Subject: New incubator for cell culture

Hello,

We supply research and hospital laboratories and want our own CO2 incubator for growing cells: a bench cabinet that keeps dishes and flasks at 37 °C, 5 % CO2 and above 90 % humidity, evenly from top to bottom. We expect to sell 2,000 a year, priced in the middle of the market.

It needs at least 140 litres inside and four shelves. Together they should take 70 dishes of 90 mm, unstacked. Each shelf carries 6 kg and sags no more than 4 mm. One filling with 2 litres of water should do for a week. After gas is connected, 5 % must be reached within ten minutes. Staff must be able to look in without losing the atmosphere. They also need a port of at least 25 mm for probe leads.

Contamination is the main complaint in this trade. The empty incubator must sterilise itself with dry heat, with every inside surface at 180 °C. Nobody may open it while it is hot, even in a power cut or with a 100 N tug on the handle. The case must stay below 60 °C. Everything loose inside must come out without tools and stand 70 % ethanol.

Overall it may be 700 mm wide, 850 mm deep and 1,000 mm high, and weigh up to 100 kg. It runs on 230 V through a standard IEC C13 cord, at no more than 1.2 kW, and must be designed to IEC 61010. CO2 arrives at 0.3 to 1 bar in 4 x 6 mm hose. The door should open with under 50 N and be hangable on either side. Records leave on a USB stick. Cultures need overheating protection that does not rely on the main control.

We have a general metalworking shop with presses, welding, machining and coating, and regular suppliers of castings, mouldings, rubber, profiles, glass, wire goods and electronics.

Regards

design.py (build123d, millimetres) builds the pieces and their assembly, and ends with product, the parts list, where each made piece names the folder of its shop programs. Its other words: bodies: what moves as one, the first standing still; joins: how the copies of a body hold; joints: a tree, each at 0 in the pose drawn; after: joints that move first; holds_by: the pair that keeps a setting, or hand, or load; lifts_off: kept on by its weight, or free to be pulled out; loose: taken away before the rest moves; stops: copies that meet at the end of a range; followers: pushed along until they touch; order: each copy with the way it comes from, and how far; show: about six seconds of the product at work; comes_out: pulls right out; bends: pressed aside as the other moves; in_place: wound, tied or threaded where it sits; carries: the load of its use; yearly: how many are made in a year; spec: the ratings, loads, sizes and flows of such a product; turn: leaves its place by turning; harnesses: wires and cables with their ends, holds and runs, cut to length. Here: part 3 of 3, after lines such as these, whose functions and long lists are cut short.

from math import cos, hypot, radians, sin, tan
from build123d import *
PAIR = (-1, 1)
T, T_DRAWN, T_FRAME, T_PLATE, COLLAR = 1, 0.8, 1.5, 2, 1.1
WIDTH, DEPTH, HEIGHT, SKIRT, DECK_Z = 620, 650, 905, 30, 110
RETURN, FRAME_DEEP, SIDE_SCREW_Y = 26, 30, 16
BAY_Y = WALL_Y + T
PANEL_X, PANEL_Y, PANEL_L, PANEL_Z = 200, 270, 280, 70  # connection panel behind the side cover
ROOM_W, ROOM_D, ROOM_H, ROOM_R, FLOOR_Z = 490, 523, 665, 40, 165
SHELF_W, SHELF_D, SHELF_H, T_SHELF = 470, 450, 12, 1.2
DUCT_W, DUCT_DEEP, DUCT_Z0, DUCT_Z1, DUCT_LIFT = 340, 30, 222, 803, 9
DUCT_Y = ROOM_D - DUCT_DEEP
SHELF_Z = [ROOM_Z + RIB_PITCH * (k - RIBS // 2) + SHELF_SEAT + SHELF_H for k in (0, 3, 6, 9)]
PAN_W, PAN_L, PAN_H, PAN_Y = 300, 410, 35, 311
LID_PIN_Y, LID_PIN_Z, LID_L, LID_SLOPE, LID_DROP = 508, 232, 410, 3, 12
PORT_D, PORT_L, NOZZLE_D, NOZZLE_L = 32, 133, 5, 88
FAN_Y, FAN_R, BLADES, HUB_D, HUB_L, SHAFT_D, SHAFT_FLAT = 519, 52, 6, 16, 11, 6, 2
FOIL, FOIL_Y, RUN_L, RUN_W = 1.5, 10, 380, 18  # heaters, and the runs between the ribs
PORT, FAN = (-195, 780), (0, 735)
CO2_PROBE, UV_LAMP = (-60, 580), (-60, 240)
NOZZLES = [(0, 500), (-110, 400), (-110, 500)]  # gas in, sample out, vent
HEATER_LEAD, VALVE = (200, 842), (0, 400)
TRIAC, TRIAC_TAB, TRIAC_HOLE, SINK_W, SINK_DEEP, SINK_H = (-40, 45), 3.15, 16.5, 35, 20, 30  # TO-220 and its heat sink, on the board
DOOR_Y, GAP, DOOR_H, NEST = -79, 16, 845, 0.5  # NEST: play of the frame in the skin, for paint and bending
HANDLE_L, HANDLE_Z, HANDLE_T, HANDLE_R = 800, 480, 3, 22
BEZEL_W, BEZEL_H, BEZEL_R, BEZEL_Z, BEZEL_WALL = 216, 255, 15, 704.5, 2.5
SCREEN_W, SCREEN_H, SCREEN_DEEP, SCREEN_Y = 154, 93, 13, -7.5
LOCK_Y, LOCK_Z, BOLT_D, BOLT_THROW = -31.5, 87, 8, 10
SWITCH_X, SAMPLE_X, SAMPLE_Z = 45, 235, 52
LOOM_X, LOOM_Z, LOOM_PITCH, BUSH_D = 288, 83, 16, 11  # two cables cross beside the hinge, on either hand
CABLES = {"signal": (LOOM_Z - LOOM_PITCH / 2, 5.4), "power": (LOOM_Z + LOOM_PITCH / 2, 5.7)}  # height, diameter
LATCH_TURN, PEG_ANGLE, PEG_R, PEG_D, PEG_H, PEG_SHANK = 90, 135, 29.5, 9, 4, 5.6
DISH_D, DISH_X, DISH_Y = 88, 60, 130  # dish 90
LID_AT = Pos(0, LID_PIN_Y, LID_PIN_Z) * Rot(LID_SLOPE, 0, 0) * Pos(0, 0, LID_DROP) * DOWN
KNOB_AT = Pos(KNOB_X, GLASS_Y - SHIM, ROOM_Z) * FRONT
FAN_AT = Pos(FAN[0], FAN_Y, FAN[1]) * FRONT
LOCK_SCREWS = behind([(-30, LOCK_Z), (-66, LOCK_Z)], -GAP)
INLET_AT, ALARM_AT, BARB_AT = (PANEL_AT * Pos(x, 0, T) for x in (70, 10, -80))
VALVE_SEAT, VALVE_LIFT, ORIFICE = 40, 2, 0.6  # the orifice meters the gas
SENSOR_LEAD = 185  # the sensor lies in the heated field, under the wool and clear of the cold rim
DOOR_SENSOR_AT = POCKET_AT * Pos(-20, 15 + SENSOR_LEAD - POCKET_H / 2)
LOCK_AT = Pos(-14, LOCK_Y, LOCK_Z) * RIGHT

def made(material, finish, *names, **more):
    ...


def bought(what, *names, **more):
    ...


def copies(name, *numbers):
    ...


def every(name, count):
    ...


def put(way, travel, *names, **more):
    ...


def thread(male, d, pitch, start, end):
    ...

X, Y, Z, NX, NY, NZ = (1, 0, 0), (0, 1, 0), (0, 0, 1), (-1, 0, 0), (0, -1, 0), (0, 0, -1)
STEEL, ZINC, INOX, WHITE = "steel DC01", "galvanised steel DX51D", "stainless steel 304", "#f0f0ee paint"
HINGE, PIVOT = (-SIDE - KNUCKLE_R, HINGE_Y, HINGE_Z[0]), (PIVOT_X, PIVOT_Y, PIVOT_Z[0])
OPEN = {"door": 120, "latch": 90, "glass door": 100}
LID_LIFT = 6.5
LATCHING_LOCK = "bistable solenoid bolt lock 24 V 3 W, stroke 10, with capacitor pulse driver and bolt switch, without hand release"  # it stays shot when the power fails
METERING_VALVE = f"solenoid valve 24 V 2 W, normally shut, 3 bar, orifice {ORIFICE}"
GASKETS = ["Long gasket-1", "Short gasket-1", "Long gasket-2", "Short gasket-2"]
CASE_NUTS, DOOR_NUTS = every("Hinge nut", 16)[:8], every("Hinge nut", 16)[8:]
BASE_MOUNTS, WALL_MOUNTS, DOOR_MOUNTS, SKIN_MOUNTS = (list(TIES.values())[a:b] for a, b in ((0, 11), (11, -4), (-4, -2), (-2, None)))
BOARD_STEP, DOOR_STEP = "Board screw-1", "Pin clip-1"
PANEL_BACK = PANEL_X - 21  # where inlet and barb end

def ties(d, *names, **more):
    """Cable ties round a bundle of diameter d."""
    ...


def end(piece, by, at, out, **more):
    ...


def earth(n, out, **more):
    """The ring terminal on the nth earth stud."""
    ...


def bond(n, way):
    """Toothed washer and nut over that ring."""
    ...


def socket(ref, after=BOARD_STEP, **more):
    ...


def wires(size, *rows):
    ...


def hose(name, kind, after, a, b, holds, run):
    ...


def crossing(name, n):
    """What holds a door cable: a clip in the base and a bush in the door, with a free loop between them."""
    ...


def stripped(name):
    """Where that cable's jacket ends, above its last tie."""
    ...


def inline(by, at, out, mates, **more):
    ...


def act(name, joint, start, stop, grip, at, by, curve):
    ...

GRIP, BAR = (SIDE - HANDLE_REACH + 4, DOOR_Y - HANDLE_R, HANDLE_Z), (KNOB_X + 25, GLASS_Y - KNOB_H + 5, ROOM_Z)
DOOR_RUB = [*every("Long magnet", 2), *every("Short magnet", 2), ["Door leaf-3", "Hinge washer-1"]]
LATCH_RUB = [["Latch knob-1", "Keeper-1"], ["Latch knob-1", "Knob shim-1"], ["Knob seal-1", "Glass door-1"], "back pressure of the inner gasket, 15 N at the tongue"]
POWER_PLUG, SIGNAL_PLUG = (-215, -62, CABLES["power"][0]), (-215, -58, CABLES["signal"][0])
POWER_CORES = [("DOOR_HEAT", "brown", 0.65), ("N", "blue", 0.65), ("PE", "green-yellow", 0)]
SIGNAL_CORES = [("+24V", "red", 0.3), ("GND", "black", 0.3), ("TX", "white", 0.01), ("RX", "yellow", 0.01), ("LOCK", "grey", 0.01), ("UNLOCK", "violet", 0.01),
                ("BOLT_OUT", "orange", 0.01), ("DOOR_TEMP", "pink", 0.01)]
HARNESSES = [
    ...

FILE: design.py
    {"name": "Valve and UV", "after": BOARD_STEP,
     "ends": {"board": socket("J5"), "valve": end("Gas valve", "lead", (VALVE[0] + 14, 610, VALVE[1]), X, row=Z),
              "lamp": end("UV lamp", "lead", (UV_LAMP[0], 600, UV_LAMP[1] + 15), Z, row=X)},
     "holds": {"fork": {"at": (60, 598, 405), "along": Z}, **ties(3.5, "valve 1"), **ties(2.5, "valve 2")},
     "runs": [["board", 105, (90, 615, 475), "valve 1", 40, "fork", 55, "valve"], ["fork", 195, (20, 591, 340), (-40, 595, 365), "valve 2", 90, "lamp"]],
     "wires": wires("AWG24", ("UV", "board.1", "lamp.1", "violet", 0.07), ("+24V_SHUT", "board.2", "lamp.2", "orange", 0.07),
                    ("VALVE", "board.3", "valve.1", "black", 0.09), ("+24V_SHUT", "board.4", "valve.2", "orange", 0.09))},
    # Mains and signals reach the door in a jacketed cable each. Both are laid in the open base, and plugged inside the door
    {"name": "Door power", "after": "Clip screw-1",
     "ends": {"board": socket("J3", keyed="black housing"), "wall": earth(3, NZ, after=BOARD_STEP), "strip": stripped("power"),
              "plug": inline("Mini-Fit 3", POWER_PLUG, NX, "Door heater", after=DOOR_STEP, fitted_in_place=True)},
     "holds": {**crossing("power", 2), **ties(5.7, "power 1"), **ties(5.7, "power 2", after=BOARD_STEP), **ties(4, "power 3", after=BOARD_STEP)},
     "runs": [["plug", 90, "bush", 345, (-LOOM_X, 40, 91), (-290, 170, 90), (-265, 205, 60), "clip", 575, (-60, 235, 62), (150, 470, 75), "power 1"],
              ["power 1", 255, (195, 630, 90), "power 2", 30, "strip", 170, (285, 600, 290), "power 3", 115, (285, 625, 410), "board"], ["strip", 50, "wall"]],
     "cables": [{"kind": "3x0.75 flex cable", "d": CABLES["power"][1], "from": "strip", "to": "plug",
                 "cores": [[net, str(n), str(n), colour, amps] for n, (net, colour, amps) in enumerate(POWER_CORES, 1)]}],
     "wires": wires("0.75 mm2", *[(net, pin, f"strip.{n}", colour, amps) for n, pin, (net, colour, amps) in zip((1, 2, 3), ("board.1", "board.2", "wall.1"), POWER_CORES)])},
    {"name": "Door signals", "after": "Clip screw-1",
     "ends": {"board": socket("J6"), "strip": stripped("signal"),
              "plug": inline("Micro-Fit 2x4", SIGNAL_PLUG, NX, "Door controls", after=DOOR_STEP, fitted_in_place=True)},
     "holds": {**crossing("signal", 1), **ties(5.4, "signal 1"), **ties(5.4, "signal 2", after=BOARD_STEP)},
     "runs": [["plug", 90, "bush", 315, (-LOOM_X, 40, 75), (-290, 130, 75), (-265, 165, 50), "clip", 595, (-40, 200, 62), (125, 470, 75), "signal 1"],
              ["signal 1", 255, (145, 630, 90), "signal 2", 30, "strip"], {"via": ["strip", 200, (145, 625, 380), "board"], "cover": "ties"}],
     "cables": [{"kind": "8x0.14 screened flex cable", "d": CABLES["signal"][1], "from": "strip", "to": "plug",
                 "cores": [[net, str(n), str(n), colour, amps] for n, (net, colour, amps) in enumerate(SIGNAL_CORES, 1)]}],
     "wires": wires("0.14 mm2", *[(net, f"board.{n}", f"strip.{n}", colour, amps) for n, (net, colour, amps) in enumerate(SIGNAL_CORES, 1)])},
    {"name": "Door heater", "after": "Screen screw-1",
     "ends": {"plug": inline("Mini-Fit 3", POWER_PLUG, X, "Door power"), "frame": earth(2, NX), "liner": earth(7, NZ),
              "heater": end("Door heater", "lead", (-60, -44, 174.5), NZ, row=X, pitch=10)},
     "holds": {"fork": {"at": (-135, -58, 118), "along": Z}, **ties(5, "door 1")},
     "runs": [{"via": ["plug", 190, (-180, -66, 125), (-195, -66, 150), (-215, -70, 130), (-185, -68, 78), "door 1"], "cover": "sleeve"},  # both plugs draw out of the door's window
              {"via": ["door 1", 70, "fork"], "cover": "sleeve"}, ["fork", 55, "frame"], ["fork", 75, "liner"], ["fork", 120, "heater"]],
     "wires": wires("0.75 mm2 PTFE", ("DOOR_HEAT", "plug.1", "heater.1", "brown", 0.65), ("N", "plug.2", "heater.2", "blue", 0.65),
                    ("PE", "plug.3", "frame.1", "green-yellow", 0), ("PE", "frame.1", "liner.1", "green-yellow", 0))},
    {"name": "Door controls", "after": "Screen screw-1",
     "ends": {"plug": inline("Micro-Fit 2x4", SIGNAL_PLUG, X, "Door signals"), "lock": end("Lock", "lead", (-78, LOCK_Y, LOCK_Z), NX, row=Z),
              "sensor": end("Door sensor", "lead", (DOOR_SENSOR_AT * Pos(0, -SENSOR_LEAD, FOIL / 2)).position, NZ, row=X),
              "screen": end("Touchscreen", "lead", (0, DOOR_Y + 5, BEZEL_Z + SCREEN_Y - 6), NZ, row=X)},
     "holds": {"fork": {"at": (-118, -40, 74), "along": X}, **ties(5, "door 2"), **ties(3.5, "screen 1", "screen 2")},
     "runs": [["plug", 185, (-185, -45, 100), (-205, -34, 130), (-230, -30, 100), (-200, -32, 72), "door 2", 34, "fork", 45, "lock"], ["fork", 190, (-30, -60, 110), "sensor"],
              {"via": ["fork", 225, (-20, -70, 100), "screen 1", 415, "screen 2", 85, "screen"], "cover": "twisted"}],
     "wires": wires("AWG24 PTFE", *[(SIGNAL_CORES[n - 1][0], f"plug.{n}", pin, *SIGNAL_CORES[n - 1][1:]) for n, pin in (
         (1, "screen.1"), (2, "screen.2"), (3, "screen.3"), (4, "screen.4"), (1, "lock.1"), (2, "lock.2"), (5, "lock.3"), (6, "lock.4"), (7, "lock.5"), (8, "sensor.1"))],
                    ("GND", "lock.2", "sensor.2", "black", 0.01))},
    hose("Gas supply", "PU", BASE_MOUNTS[0], end("Hose barb-1", "fitting", (PANEL_BACK, 190, PANEL_Z), NX), end("Gas filter", "fitting", (0, 608, 345), NZ, after=BOARD_STEP),
         ties(6, "gas 1", "gas 2"), [275, (50, 220, 50), "gas 1", 200, "gas 2", 395, (0, 625, 90), (0, 620, 200)]),
    hose("Gas feed", "silicone", BOARD_STEP, end("Gas valve", "fitting", (0, 628, 429), Z), end("Gas nozzle-1", "fitting", (0, 603, 500), Y), {}, [90]),
    hose("Gas sample", "silicone", BASE_MOUNTS[0], end("Hose barb-2", "fitting", (SAMPLE_X, 22, SAMPLE_Z), Y), end("Gas nozzle-2", "fitting", (-110, 603, 400), Y, after=BOARD_STEP),
         {**ties(6, "sample 1", "sample 2"), **ties(6, "sample 3", after=BOARD_STEP)},
         [470, (180, 85, 45), (-60, 170, 45), "sample 1", 270, "sample 2", 270, (-110, 625, 90), "sample 3", 210, (-110, 635, 360)]),
]

product = {
    "name": "CO2 cell culture incubator, 165 L",
    "yearly": 2000,
    "pieces": {
        **made(STEEL, WHITE, "Left side", "Right side", "Top panel", "Side cover", "Kick plate", "Kick end", "Door skin"),
        **made(STEEL, "#e6e2d8 paint", "Door frame"),
        **made(STEEL, "#44463f paint", "Front frame", "Wall spacer"),
        **made(ZINC, "zinc steel", "Base", "Connection panel", "Deck", "Rear wall", "Rear cover", "Cable plate"),
        **made(INOX, "stainless steel", "Chamber side", "Chamber floor", "Chamber ceiling", "Chamber back", "Chamber flange", "Access port", "Post", "Gas nozzle",
               "Seal housing", "Shelf", "Duct", "Pan cover", "Water pan", "Fan wheel", "Fan hub", "Door liner", "Door leaf", "Hinge pin", "Strike",
               "Glass leaf", "Clamp plate", "Hinge bracket", "Keeper", "Stop peg"),
        **made("foam", "#d8d8d0 felt", "Side wool", "Top wool", "Floor wool", "Rear wool", "Door wool"),
        **made("SMC", "#44463f plastic", "Breaker"),  # a grade for 200 C
        **made("PTFE", "white plastic", "Knob shim"),
        **made("silicone", "#2a2b28 rubber", "Inner gasket", "Long gasket", "Short gasket"),
        **made("silicone", "#e4e4e0 rubber", "Port plug", "Glass pad"),
        **made("aluminium 6063-T6", "#e4e5e7 paint", "Handle"),
        **made("ABS V0", "#b9bab3 plastic", "Bezel"),
        **made("PPS-GF40", "#33352f plastic", "Latch knob"),
        **made("soda-lime glass", "clear", "Glass door"),  # toughened after drilling
        **made("FR4", "green", "Control board"),
        # Hinge, bracket, clamp, lock and set screws go in with thread locker. Painted panels are earthed by their screws, on bare patches
        **bought("ISO7380 M5x10", "Hinge screw", finish="stainless steel"),
        **bought("ISO7380 M5x8", "Blanking screw", finish="#d8d4d0 paint"),
        **bought("ISO7045 M4x6", "Side screw", "Cover screw", "Deck screw", "Kick screw", "Post screw", "Rear screw", "Skin screw", "Liner screw",
                 "Plate screw", "Clip screw", finish="stainless steel"),
        **bought("ISO7045 M4x8", "Strike screw", "Door screw", "Lock screw", finish="stainless steel"),
        **bought("ISO7045 M4x10", "Frame screw", "Flange screw", finish="stainless steel"), **bought("ISO4032 M4", "Frame nut"), **bought("ISO7089 M4", "Frame washer"),
        **bought("ISO7045 M4x12", "Bracket screw", finish="stainless steel"), **bought("ISO7045 M4x14", "Clamp screw", finish="stainless steel"),
        **bought("ISO7045 M3x6", "Unit screw", "Board screw", "Screen screw", "Triac screw"),
        **bought("TAPPING 2.9x9.5", "Bezel screw"), **bought("TAPPING 4.2x13", "Knob screw", finish="stainless steel"),
        **bought("ISO4026 M4x5", "Set screw", finish="stainless steel"), **bought("DIN466 M4", "Fan nut", material=INOX, finish="stainless steel"),
        **bought("ISO4032 M10", "Lock nut"), **bought("ISO4035 M8", "Barb nut"), **bought("ISO4035 M10x1", "Guide nut"),
        **bought("threaded tube M10x1 x 45, bore 7.5", "Trimmer guide", material=STEEL, finish="zinc steel", threads=thread(True, 10, 1, (0, 0, 5), (0, 0, -40))),
        **bought("ISO4032 M4", "Earth nut"), **bought("STUD M4x10", "Earth stud"), **bought("STANDOFF M3x10", "Standoff"),
        **bought("DIN6799 4", "Pin clip"), **bought("PTFE washer 5.3 x 10 x 1", "Hinge washer", material="PTFE", finish="white plastic"),
        **bought("triac BTA16-600BW, insulated TO-220", "Triac", finish="black plastic", grams=2),
        **bought("heat sink 35 x 20 x 30, 9 K/W, with M3 hole and solder pins", "Heat sink", material="aluminium 6063-T6", finish="black anodised aluminium",
                 threads=thread(False, 3, 0.5, (0, 0, TRIAC_HOLE), (0, 4, TRIAC_HOLE))),
        **bought("snap-in feed-through terminal, 3 poles, 30 V 2 A", "Alarm terminal", finish="#3f8f4f plastic", grams=6),
        **bought("snap-in rocker switch 250 V 10 A", "Mains switch", finish="black plastic", grams=6),
        **bought("ORING 9x2.5", "Knob seal", material="silicone"),
        **bought("toothed lock washer DIN 6798 A 4.3", "Earth washer", material="spring steel", finish="zinc steel"),
        **bought("wide washer 4.3 x 16 x 1", "Knob washer", material=INOX, finish="stainless steel"),
        **bought("self-clinching pin 5 x 8", "Cover pin", material=INOX, finish="stainless steel"),
        **bought("weld nut DIN 929 M10", "Weld nut", material="mild steel S235", threads=thread(False, 10, 1.5, (0, 0, -0.7), (0, 0, 8))),
        **bought("weld nut DIN 929 M5", "Hinge nut", material="mild steel S235", threads=thread(False, 5, 0.8, (0, 0, -0.7), (0, 0, 4))),
        **bought("weld nut DIN 929 M4", "Flange nut", material=INOX, threads=thread(False, 4, 0.7, (0, 0, -0.7), (0, 0, 3.5))),
        **bought("weld stud ISO 13918 M4 x 10", "Weld stud", material=INOX, threads=thread(True, 4, 0.7, (0, 0, 1), (0, 0, 10))),
        **bought("levelling foot M10 x 40, base 30", "Foot", material="mild steel S235", finish="chrome", threads=thread(True, 10, 1.5, (0, 0, 19), (0, 0, 58))),
        **bought("snap-in blanking plug 24", "Blanking plug", material="PA6", finish="#b5b0b0 plastic"),
        **bought("rotary shaft seal 6 x 16 x 5, PTFE lip", "Shaft seal", material="PTFE", finish="black plastic"),
        **bought("silicone bush 3.5 x 7 x 5", "Glass bush", material="silicone", finish="#e4e4e0 rubber"),
        **bought("self-adhesive edge trim for 2 mm sheet, 540 long", "Edge trim", material="rubber EPDM", finish="black rubber"),
        **bought("vent filter 0.3 micron, with 5 mm spigots", "Vent filter", material="PP", finish="white plastic", grams=12),
        **bought("silicone tube 4.8 x 8, 40 long", "Vent sleeve", material="silicone", finish="#e4e4e0 rubber"),
        **bought("silicone grommet 6", "Small grommet", material="silicone", finish="#e4e4e0 rubber"),
        **bought("silicone grommet 20", "Large grommet", material="silicone", finish="#e4e4e0 rubber"),
        **bought("self-adhesive cable tie mount 19 x 19", "Tie mount", material="PA6", finish="white plastic"),
        **bought("silicone end cap 5 x 8", "Sample cap", material="silicone", finish="black rubber"),
        **bought("open grommet for a 40 x 34 window", "Cable grommet", material="rubber EPDM", finish="black rubber"),
        **bought("blind grommet for a 40 x 34 window", "Window blank", material="rubber EPDM", finish="#f0f0ee rubber"),
        **bought("grommet strip for 1.5 mm sheet, 490 long", "Cord grommet", material="rubber EPDM", finish="black rubber"),
        **bought("snap-in strain relief bush for 5.5 mm cable, hole 11", "Cable bush", material="PA6", finish="black plastic"),
        **bought("snap-in blanking plug 11", "Hole plug", material="PA6", finish="black plastic"),
        **bought("P-clip 5.5 x 10 for M4", "Cable clip", material="PA6", finish="black plastic"),
        **bought("flexible magnet strip 9 x 3 x 782", "Long magnet", finish="black rubber", grams=75),
        **bought("flexible magnet strip 9 x 3 x 589", "Short magnet", finish="black rubber", grams=58),
        **bought("self-adhesive foil heater 230 V 820 W, silicone insulated, for 230 C", "Jacket heater", finish="aluminium", grams=700, flexible=True),
        **bought("self-adhesive foil heater 230 V 150 W, silicone insulated, for 230 C, with thermal fuse 216 C", "Door heater", finish="aluminium", grams=200),
        **bought("stick-on NTC thermistor 100k with flat lead, for 250 C", "Door sensor", finish="aluminium", grams=2),
        **bought("brushless fan motor 24 V 3 W, long stainless shaft", "Fan motor", finish="zinc steel", grams=260),
        **bought("brushless fan motor 24 V 3 W, long stainless shaft", "Motor shaft", finish="stainless steel", grams=25,
                 threads=thread(True, 4, 0.7, (0, 0, HUB_L - 2), (0, 0, HUB_L + 9))),
        **bought("dual infrared CO2 sensor probe 0-20 %, 24 V 1 W, for 195 C", "CO2 probe", finish="stainless steel", grams=180),
        **bought("UV-C LED lamp 24 V 1.5 W with quartz window", "UV lamp", finish="stainless steel", grams=110),
        **bought("stem thermal cut-out 190 C, 250 V 16 A, manual reset", "Thermal cut-out", finish="stainless steel", grams=70),
        **bought("NTC thermistor probe 6 x 90, 100k", "Thermistor", finish="stainless steel", grams=20),
        **bought("heat pipe 6 x 160, stainless", "Heat pipe", finish="stainless steel", grams=15),
        **bought(METERING_VALVE, "Gas valve", finish="black plastic", grams=120, threads=thread(False, 10, 1, (0, -15, 22), (0, -7, 22))),
        **bought(METERING_VALVE, "Valve plunger", material="rubber FKM", finish="black rubber"),
        **bought("gas filter capsule 0.3 micron, M10 x 1", "Gas filter", material="PP", finish="white plastic", grams=15, threads=thread(True, 10, 1, (0, 0, 0), (0, 0, -7))),
        **bought("bulkhead hose barb M8 for 4 x 6 hose", "Hose barb", material=INOX, finish="stainless steel", threads=thread(True, 8, 1.25, (0, 0, 0), (0, 0, -10))),
        **bought("snap-in IEC C14 inlet 250 V 10 A with fuse T6.3A", "Mains inlet", finish="black plastic", grams=25),
        **bought("snap-in plunger door switch 24 V", "Door switch", "Switch plunger", finish="white plastic", grams=5),
        **bought("7 inch touchscreen display 24 V 4 W with USB port", "Touchscreen", finish="#101218 plastic", grams=280,
                 threads=[t for s in PAIR for k in PAIR for t in thread(False, 3, 0.5, (s * 70, k * 40, 0), (s * 70, k * 40, 6))]),
        **bought(LATCHING_LOCK, "Lock", finish="zinc steel", grams=150,
                 threads=[t for p in LOCK_SCREWS for t in thread(False, 4, 0.7, *[(LOCK_AT.inverse() * p * Pos(0, 0, -z)).position for z in (T_FRAME, 9.5)])]),
        **bought(LATCHING_LOCK, "Lock bolt", finish="stainless steel", grams=20),
        **bought("Petri dish 90", "Dish", material="PS medical", finish="clear", grams=8, prop=True),
    },
    "bodies": {
        "cabinet": ["Base-1"],
        "door": ["Door skin-1", "Door frame-1", "Door liner-1", "Door heater-1", "Door sensor-1", "Door wool-1", *GASKETS, *every("Long magnet", 2), *every("Short magnet", 2),
                 "Handle-1", "Bezel-1", "Touchscreen-1", "Lock-1", *DOOR_MOUNTS, *SKIN_MOUNTS, *copies("Door leaf", 3, 4), *DOOR_NUTS,
                 *every("Cable plate", 2), *every("Cable bush", 2), *every("Hole plug", 2), *every("Plate screw", 4),
                 "Earth stud-2", "Weld stud-2", *copies("Earth washer", 2, 7), *copies("Earth nut", 2, 7),
                 *copies("Hinge screw", 5, 6, 7, 8), *copies("Blanking screw", 5, 6, 7, 8), *every("Door screw", 2), *every("Skin screw", 3), *every("Liner screw", 6),
                 *every("Lock screw", 2), *every("Screen screw", 4), *every("Bezel screw", 4)],
        "bolt": ["Lock bolt-1"],
        "glass": ["Glass door-1", "Stop peg-1", "Knob shim-1", *every("Glass leaf", 2), *every("Glass pad", 4), *every("Glass bush", 4), *every("Clamp plate", 2), *every("Clamp screw", 4)],
        "knob": ["Latch knob-1", "Knob seal-1", "Knob washer-1", "Knob screw-1"],
        "fan": ["Fan wheel-1", "Fan hub-1", "Fan nut-1", "Motor shaft-1"],
        **{f"shelf {n}": [f"Shelf-{n}"] for n in (1, 2, 3, 4)},
        "dish": ["Dish-1"], "cover": ["Pan cover-1"], "pan": ["Water pan-1"], "plug": ["Port plug-1"], "inner plug": ["Port plug-2"],
        "plunger": ["Switch plunger-1"], "poppet": ["Valve plunger-1"],
    },
    "joins": [
        *[[a, b, "weld"] for a in every("Chamber side", 2) for b in ("Chamber floor-1", "Chamber ceiling-1")],  # TIG, ground smooth inside
        *[[a, b, "weld"] for a in [*every("Chamber side", 2), "Chamber floor-1", "Chamber ceiling-1"] for b in ("Chamber back-1", "Chamber flange-1")],
        *[["Chamber back-1", a, "weld"] for a in ["Access port-1", "Seal housing-1", *every("Post", 4), *every("Gas nozzle", 3)]],
        *[[a, "Base-1", "weld"] for a in ["Connection panel-1", *every("Weld nut", 4)]],  # spot and projection welds
        *[[b, a, "weld"] for nuts, b in ((CASE_NUTS, "Front frame-1"), (DOOR_NUTS, "Door frame-1"), (every("Flange nut", 12), "Chamber flange-1")) for a in nuts],
        ["Chamber ceiling-1", "Weld stud-1", "weld"], ["Door liner-1", "Weld stud-2", "weld"],  # by capacitor discharge
        ["Fan hub-1", "Fan wheel-1", "weld"], ["Shaft seal-1", "Seal housing-1", "press"],
        ["Stop peg-1", "Glass door-1", "glue"],  # bedded in RTV silicone, and captive under the knob
        ["Inner gasket-1", "Breaker-1", "press"],  # it pulls out of its groove for washing
        ["Side wool-1", "Left side-1", "glue"], ["Side wool-2", "Right side-1", "glue"], ["Top wool-1", "Top panel-1", "glue"],  # spray adhesive
        ["Floor wool-1", "Deck-1", "glue"], ["Rear wool-1", "Rear wall-1", "glue"],
        *[["Jacket heater-1", a, "glue"] for a in ["Chamber floor-1", "Chamber ceiling-1", "Chamber back-1", *every("Chamber side", 2)]],  # silicone adhesive, for 230 C
        ["Door heater-1", "Door liner-1", "glue"], ["Door sensor-1", "Door liner-1", "glue"], ["Door wool-1", "Door heater-1", "glue"],
        ["Triac-1", "Control board-1", "solder"],  # once it is screwed to its heat sink, with paste
        *[[a, "Rear wall-1", "press"] for a in [*copies("Earth stud", 3, 4, 5), *every("Standoff", 6)]], *[[a, "Duct-1", "press"] for a in every("Cover pin", 2)],
        ["Earth stud-1", "Connection panel-1", "press"], ["Earth stud-2", "Door frame-1", "press"],
        *[[a, "Chamber back-1", "snap"] for a in every("Small grommet", 4) + every("Large grommet", 2)],
        *[[a, "Rear wall-1", "snap"] for a in [*copies("Small grommet", 5, 6, 7, 8), "Large grommet-3"]],
        *[[a, "Base-1", "snap"] for a in ("Cable grommet-1", "Window blank-1", "Cord grommet-1")], ["Door switch-1", "Kick plate-1", "snap"],
        *[[a, "Cable plate-1", "snap"] for a in every("Cable bush", 2)], *[[a, "Cable plate-2", "snap"] for a in every("Hole plug", 2)],
        ["Mains inlet-1", "Connection panel-1", "snap"], ["Alarm terminal-1", "Connection panel-1", "snap"], ["Mains switch-1", "Base-1", "snap"],
        ["Blanking plug-1", "Left side-1", "snap"], ["Blanking plug-2", "Right side-1", "snap"],
        ["Edge trim-1", "Deck-1", "glue"], *[[f"Thermistor-{n}", f"Small grommet-{n}", "press"] for n in (1, 2)], ["Heat pipe-1", "Small grommet-4", "press"],
        *[[a, b, "glue"] for a, b in zip(GASKETS, GASKETS[1:] + GASKETS[:1])],  # the mitres are bonded with RTV silicone first, and the frame is stretched onto the liner
        *[[a, b, "glue"] for mounts, b in ((BASE_MOUNTS, "Base-1"), (WALL_MOUNTS, "Rear wall-1"), (DOOR_MOUNTS, "Door frame-1"),
                                           (SKIN_MOUNTS, "Door skin-1")) for a in mounts],
        ["Sample cap-1", "Hose barb-2", "press"], ["Vent sleeve-1", "Gas nozzle-3", "press"], ["Vent filter-1", "Vent sleeve-1", "press"],
        *[["Duct-1", a, "rests"] for a in every("Post", 4)],
    ],
    "joints": [
        {"name": "door", "type": "hinge", "on": "cabinet", "moves": "door", "at": HINGE, "axis": NZ, "range": [0, 177]},  # the magnet strips hold it shut
        {"name": "lock", "type": "slide", "on": "door", "moves": "bolt", "at": LOCK_AT.position, "axis": X, "range": [0, BOLT_THROW], "holds_by": ["Lock bolt-1", "Lock-1"]},
        {"name": "door switch", "type": "slide", "on": "cabinet", "moves": "plunger", "at": (SWITCH_X, 0, LOCK_Z), "axis": NY, "range": [0, 5]},
        {"name": "gas valve", "type": "slide", "on": "cabinet", "moves": "poppet", "at": (VALVE[0], BAY_Y, VALVE[1]), "axis": Y, "range": [0, VALVE_LIFT]},
        # The glass swings until it meets the outer door, and so further when that is open wider
        {"name": "glass door", "type": "hinge", "on": "cabinet", "moves": "glass", "at": PIVOT, "axis": NZ, "range": [0, 123], "after": {"door": 120, "latch": 90}},
        {"name": "latch", "type": "hinge", "on": "glass", "moves": "knob", "at": KNOB_AT.position, "axis": NY, "range": [0, 90], "after": {"door": 120},
         "holds_by": ["Knob seal-1", "Glass door-1"]},
        {"name": "fan", "type": "hinge", "on": "cabinet", "moves": "fan", "at": FAN_AT.position, "axis": NY},  # it turns the way that tightens its nut
        *[{"name": f"shelf {n}", "type": "slide", "on": "cabinet", "moves": f"shelf {n}", "at": (0, 200, z), "axis": NY, "range": [0, DUCT_Y],
           "after": OPEN, "comes_out": True, "lifts_off": True} for n, z in enumerate(SHELF_Z, 1)],
        {"name": "dish", "type": "slide", "on": "shelf 2", "moves": "dish", "at": (DISH_X, DISH_Y, SHELF_Z[1]), "axis": Z, "range": [0, 30], "loose": True, "after": OPEN},
        {"name": "pan cover", "type": "hinge", "on": "cabinet", "moves": "cover", "at": (0, LID_PIN_Y, LID_PIN_Z), "axis": NX, "range": [0, LID_LIFT],
         "after": OPEN, "holds_by": "hand", "lifts_off": True},
        {"name": "pan", "type": "slide", "on": "cabinet", "moves": "pan", "at": (0, PAN_Y, FLOOR_Z), "axis": NY, "range": [0, 520],
         "after": {**OPEN, "pan cover": LID_LIFT}, "comes_out": True, "lifts_off": True},
        {"name": "port plug", "type": "slide", "on": "cabinet", "moves": "plug", "at": (PORT[0], DEPTH, PORT[1]), "axis": Y, "range": [0, 25], "loose": True,
         "holds_by": ["Port plug-1", "Access port-1"]},
        {"name": "inner plug", "type": "slide", "on": "cabinet", "moves": "inner plug", "at": (PORT[0], ROOM_D, PORT[1]), "axis": NY, "range": [0, 25], "loose": True,
         "after": OPEN, "holds_by": ["Port plug-2", "Access port-1"]},
    ],
    "stops": [{"joint": "door", "at": 0, "between": ["Long gasket-1", "Front frame-1"]},
              {"joint": "glass door", "at": 0, "between": ["Glass door-1", "Inner gasket-1"]},
              *[{"joint": "latch", "at": end, "between": ["Latch knob-1", "Stop peg-1"]} for end in (0, LATCH_TURN)],
              {"joint": "pan cover", "at": 0, "between": ["Pan cover-1", "Chamber floor-1"]},
              {"joint": "pan cover", "at": LID_LIFT, "between": ["Pan cover-1", "Shelf-1"]},
              *[{"joint": f"shelf {n}", "at": 0, "between": [f"Shelf-{n}", "Duct-1"]} for n in (1, 2, 3, 4)]],
    "bends": [["Inner gasket-1", "Glass door-1"]],
    "followers": [{"joint": "door switch", "between": ["Switch plunger-1", "Door frame-1"], "toward": 1}],
    "order": [
        {"group": "flange", "steps": [{"put": ["Chamber flange-1"]}, put(Y, 10, *every("Flange nut", 12))]},
        {"group": "frame", "steps": [{"put": ["Front frame-1"]}, put(X, 10, *CASE_NUTS[:4]), put(NX, 10, *CASE_NUTS[4:]), put(Y, 40, "Breaker"),
                                     put(NY, 15, *every("Frame screw", 4)), put(Y, 10, *every("Frame washer", 4)), put(Y, 10, *every("Frame nut", 4))]},
        {"group": "chamber", "steps": [
            {"put": ["Chamber floor-1"]}, put(Z, 50, *every("Chamber side", 2)), put(Z, 50, "Chamber ceiling"), put(Y, 30, "Chamber back"),
            put(NY, 20, "@flange"), put(Y, 50, "Access port", "Seal housing", *every("Post", 4), *every("Gas nozzle", 3)), put(Z, 20, "Weld stud-1"),
            put(NY, 20, "Shaft seal"), put(Y, 20, *every("Small grommet", 4), *every("Large grommet", 2)), {"put": ["Jacket heater-1"], "in_place": "wound"},
            put(NY, 50, "@frame"), put(NY, 15, *every("Flange screw", 6))]},
        {"group": "fan", "steps": [{"put": ["Fan hub-1"]}, put(Y, 10, "Fan wheel")]},
        {"group": "duct", "steps": [{"put": ["Duct-1"]}, put(X, 15, "Cover pin-1"), put(NX, 15, "Cover pin-2")]},
        {"group": "triac", "steps": [{"put": ["Heat sink-1"]}, put(NZ, 10, "Triac"), put(NZ, 10, "Triac screw")]},
        {"group": "board", "steps": [{"put": ["Control board-1"]}, put(Y, 10, "@triac")]},
        {"group": "rear wall", "steps": [
            {"put": ["Rear wall-1"]}, put(NY, 15, *copies("Earth stud", 3, 4, 5), *every("Standoff", 6)), put(Y, 10, *copies("Small grommet", 5, 6, 7, 8), "Large grommet-3", *WALL_MOUNTS)]},
        {"group": "glass", "steps": [
            {"put": ["Glass door-1"]}, put(NY, 10, "Stop peg", *every("Glass bush", 4)), put(NY, 10, *copies("Glass pad", 1, 2)), put(Y, 10, *copies("Glass pad", 3, 4)),
            put(NY, 15, *every("Glass leaf", 2)), put(Y, 10, *every("Clamp plate", 2)), put(NY, 20, *every("Clamp screw", 4))]},
        {"group": "liner", "steps": [
            {"put": ["Door liner-1"]}, put(NY, 20, "Weld stud-2"), put(NY, 20, "Door heater", "Door sensor"), put(NY, 10, "Door wool"),
            *bond(7, NY),  # done up when the earth wire's ring is on, with the liner held off the door
            *[step for gasket, magnet, way, along in (("Long gasket-1", "Long magnet-1", X, Z), ("Long gasket-2", "Long magnet-2", NX, Z))
              for step in (put(way, 30, gasket), put(along, 800, magnet))],
            *[step for n, way in ((1, Z), (2, NZ)) for step in (
                {"group": f"gasket {n}", "steps": [{"put": [f"Short gasket-{n}"]}, put(X, 620, f"Short magnet-{n}")]}, put(way, 30, f"@gasket {n}"))]]},
        {"group": "door", "steps": [
            {"put": ["Door frame-1"]}, put(X, 10, *DOOR_NUTS[:4]), put(NX, 10, *DOOR_NUTS[4:]), put(Y, 15, "Earth stud-2"), put(NY, 50, *DOOR_MOUNTS),
            put(NY, 80, "Lock", "Lock bolt"), put(Y, 15, *every("Lock screw", 2)), put(NY, 70, "Door skin"), put(NX, 15, *every("Skin screw", 3)),
            put(NY, 20, "Touchscreen"), put(Y, 15, *every("Screen screw", 4), *SKIN_MOUNTS), *bond(2, NY), put(NY, 30, "Bezel"), put(Y, 15, *every("Bezel screw", 4)),
            put(Y, 70, "@liner"), put(Y, 20, *every("Liner screw", 6)), put(X, 50, "Handle"),
            put(Y, 10, *every("Cable plate", 2)), put(Y, 15, *every("Cable bush", 2), *every("Hole plug", 2)),
            put(Y, 15, *every("Plate screw", 4)),  # the hinge side's plate goes on again over the joined plugs, with the hung door open
            put(X, 15, *every("Door screw", 2), *copies("Blanking screw", 5, 6, 7, 8)),
            put(NX, 15, *copies("Door leaf", 3, 4)), put(NX, 15, *copies("Hinge screw", 5, 6, 7, 8))]},
        {"put": ["Base-1"]}, *[{"put": copies("Weld nut", n, n + 1), "path": [(0, 0, 10), (x, 0, 0), (0, 0, 90)]} for n, x in ((1, 40), (3, -40))],
        {"put": ["Connection panel-1"], "path": [(-120, 0, 0), (0, 0, 100)]}, put(X, 15, "Earth stud-1"), put(Z, 10, "Cord grommet"),
        put(NZ, 20, *every("Lock nut", 4)), put(NZ, 60, *every("Foot", 4)),
        put(X, 140, "Mains inlet", "Alarm terminal", "Hose barb-1"), put(NX, 30, "Barb nut-1", "Mains switch"),
        put(NY, 10, "Kick plate", "Kick end"), put(NY, 10, "Strike", "Cable grommet", "Window blank"), put(NY, 15, *every("Kick screw", 5), *every("Strike screw", 2)),
        put(NY, 40, "Door switch", "Switch plunger"), put(NY, 30, "Hose barb-2"), put(Y, 30, "Barb nut-2"), put(NY, 15, "Sample cap"), put(Z, 20, *BASE_MOUNTS),
        put(Z, 20, *every("Cable clip", 2)), put(Z, 15, *every("Clip screw", 2)), *bond(1, NX), put(Z, 30, "Deck"), put(NY, 15, *copies("Deck screw", 5, 6)), put(Z, 20, "@rear wall"), put(Z, 15, *copies("Deck screw", 3, 4)),
        put(Y, 15, "Edge trim"), put(NY, 20, "Rear wool"), put(Z, 20, "Floor wool"),
        put(NY, 700, "@chamber"), *[{"put": [f"Deck screw-{n}"], "path": [(0, 0, 12), (0, 40, 0), (x, 0, 0)]} for n, x in ((1, -40), (2, 40))], put(Y, 15, *every("Post screw", 4)),
        *bond(5, Y), *bond(6, Z), put(NX, 60, "Side wool-1"), put(X, 60, "Side wool-2"),
        {"put": ["Top wool-1"], "turn": {"at": (0, FRAME_DEEP, HEIGHT - T - T_PLATE), "axis": X, "angle": 15}, "path": [(0, 30, 0), (0, 0, 80)]}, put(Z, 40, "Top panel"),
        put(NX, 40, "Left side"), put(X, 40, "Right side"),
        put(NX, 15, *copies("Side screw", 1, 2, 5), "Blanking plug-1"), put(X, 15, *copies("Side screw", 3, 4, 6), "Blanking plug-2", *every("Blanking screw", 4)),

        put(Y, 150, "Fan motor", "Motor shaft"), put(Z, 30, "Set screw"), put(Y, 50, "@board"),
        put(Y, 150, "CO2 probe", "UV lamp", "Thermal cut-out", *every("Thermistor", 2), "Gas valve", "Valve plunger"), put(NY, 200, "Heat pipe"), put(NZ, 20, "Gas filter"),
        put(Y, 15, "Vent sleeve", *every("Unit screw", 8), *every("Board screw", 6)), put(Y, 15, "Vent filter"), *bond(3, Y), *bond(4, Y),
        put(NY, 30, "@fan"), put(NY, 15, "Fan nut"), put(NY, 30, "Port plug-2"),
        put(NY, 550, "Water pan"), {"put": ["@duct"], "path": [(0, 0, DUCT_LIFT), (0, -550, 0)]}, {"put": ["Pan cover-1"], "path": [(0, 0, LID_DROP), (0, -550, 0)]},
        put(NY, 550, *every("Shelf", 4)), {"put": ["Dish-1"], "path": [(0, 0, 20), (0, -200, 0)]},
        put(NY, 15, "Inner gasket"), put(NY, 20, *every("Hinge bracket", 2)), put(NY, 15, *every("Bracket screw", 4)),
        {"group": "glass door", "steps": [{"put": ["@glass"]}, put(NY, 10, "Knob shim"), put(NY, 20, "Latch knob"),
                                          put(Y, 10, "Knob seal"), put(Y, 10, "Knob washer"), put(Y, 20, "Knob screw")]},
        put(NY, 30, *copies("Hinge washer", 3, 4)), put(NY, 40, "@glass door"), put(Z, 70, *copies("Hinge pin", 3, 4)), put(NY, 15, *copies("Pin clip", 3, 4)),
        put(NY, 30, "Keeper"), put(NY, 15, *copies("Bracket screw", 5, 6)),
        put(NX, 15, *copies("Door leaf", 1, 2)), put(NX, 15, *every("Hinge screw", 4)), put(NX, 15, *copies("Hinge washer", 1, 2)),
        put(NY, 80, "@door"), put(Z, 70, *copies("Hinge pin", 1, 2)), put(NX, 15, *copies("Pin clip", 1, 2)),
        {"group": "rear cover", "steps": [{"put": ["Rear cover-1"]}, put(Y, 45, "Trimmer guide"), put(Y, 10, "Guide nut-1"), put(NY, 45, "Guide nut-2")]},
        put(Y, 60, "@rear cover"), put(Y, 20, *every("Wall spacer", 2)), put(Y, 25, *every("Rear screw", 9)), put(Y, 30, "Port plug"),
        put(X, 10, "Side cover"), put(X, 15, *every("Cover screw", 2)),
    ],
    "harnesses": HARNESSES,
    "show": [{"light": True, "seconds": 0.2}, {"move": {"door": 120}, "seconds": 1.1}, {"move": {"latch": 90}, "seconds": 0.4},
             {"move": {"glass door": 100}, "seconds": 0.9}, {"move": {"shelf 2": 180}, "seconds": 0.7}, {"move": {"shelf 2": 0}, "seconds": 0.6},
             {"move": {"glass door": 0}, "seconds": 0.8}, {"move": {"latch": 0}, "seconds": 0.4}, {"move": {"door": 0}, "seconds": 0.9},
             {"move": {"lock": BOLT_THROW, "fan": 720}, "seconds": 0.4}],
    "carries": [{"on": [s], "newtons": 69} for s in every("Shelf", 4)],
    "spec": {
        "size": [WIDTH, 755, HEIGHT], "grams": 80000,  # without hinges, screw heads and what stands out behind
        "volts": 230, "watts": 995, "hot": {"Jacket heater-1": 190, "Door heater-1": 180},
        "flows": [{"of": "CO2", "bar": 1, "in": (BARB_AT * Pos(0, 0, 11)).position, "out": (NOZZLES[0][0], ROOM_D - 7, NOZZLES[0][1]), "bore": ORIFICE,
                   "open": {"gas valve": VALVE_LIFT}, "shut": {"gas valve": 0}}],
        "mates": [["Dish-1", "dish 90"]], "meets": ["water", "ethanol"], "range_c": [5, 180],
        "wetted": ["Water pan-1", "Pan cover-1", "Duct-1", "Shelf-1", "Chamber floor-1", "Chamber side-1", "Chamber back-1", "Glass door-1", "Inner gasket-1", "Port plug-2",
                   "Fan wheel-1", "Fan hub-1", "Fan nut-1"],
        "loads": [{"on": "Handle-1", "newtons": 100, "way": NY, "at": GRIP}],
        "acts": [
            act("door", "door", 0, 110, "Handle-1", GRIP, DOOR_RUB, [[0, 30], [0.2, 18], [1, 3], [3, 1], [110, 1]]),
            act("turn the latch open", "latch", 0, LATCH_TURN, "Latch knob-1", BAR, LATCH_RUB, [[0, 700], [15, 600], [35, 350], [90, 350]]),
            act("swing the glass door open", "glass door", 0, 100, "Latch knob-1", BAR, [["Glass leaf-1", "Hinge washer-3"]], [[0, 0.5], [5, 0.3], [100, 0.3]]),
            act("drawer", "shelf 2", 0, 180, "Shelf-2", (0, DUCT_Y - SHELF_D + T_SHELF, SHELF_Z[1] - SHELF_H + 3), [["Shelf-2", s] for s in every("Chamber side", 2)],
                [[0, 9], [3, 7], [180, 7]]),
            act("lift", "dish", 0, 30, "Dish-1", (DISH_X + DISH_D / 2, DISH_Y, SHELF_Z[1] + 7), [], [[0, 0.08], [30, 0.08]]),
            act("raise the pan cover", "pan cover", 0, LID_LIFT, "Pan cover-1", (LID_AT * Pos(0, LID_L - T / 2, 15)).position, [], [[0, 7], [LID_LIFT, 7]]),
            act("draw the water pan", "pan", 0, 300, "Water pan-1", (PAN_W / 2 - 2, 170, FLOOR_Z + PAN_H - T_DRAWN / 2), [["Water pan-1", "Chamber floor-1"]],
                [[0, 4], [3, 3], [300, 3]]),
            act("pull the port plug", "port plug", 0, 25, "Port plug-1", (PORT[0] + 20, ROOM_D + PORT_L + 3.5, PORT[1]), [["Port plug-1", "Access port-1"]],
                [[0, 20], [2, 10], [5, 0.1], [25, 0.1]]),
            act("turn the latch shut", "latch", LATCH_TURN, 0, "Latch knob-1", BAR, LATCH_RUB, [[90, 350], [35, 350], [15, 750], [0, 700]]),
            act("push the door shut", "door", 110, 0, "Handle-1", Vector(GRIP) - (0, HANDLE_T, 0), DOOR_RUB, [[110, 1], [3, 1], [1, -1], [0.2, -16], [0, -28]]),
        ],
    },
}
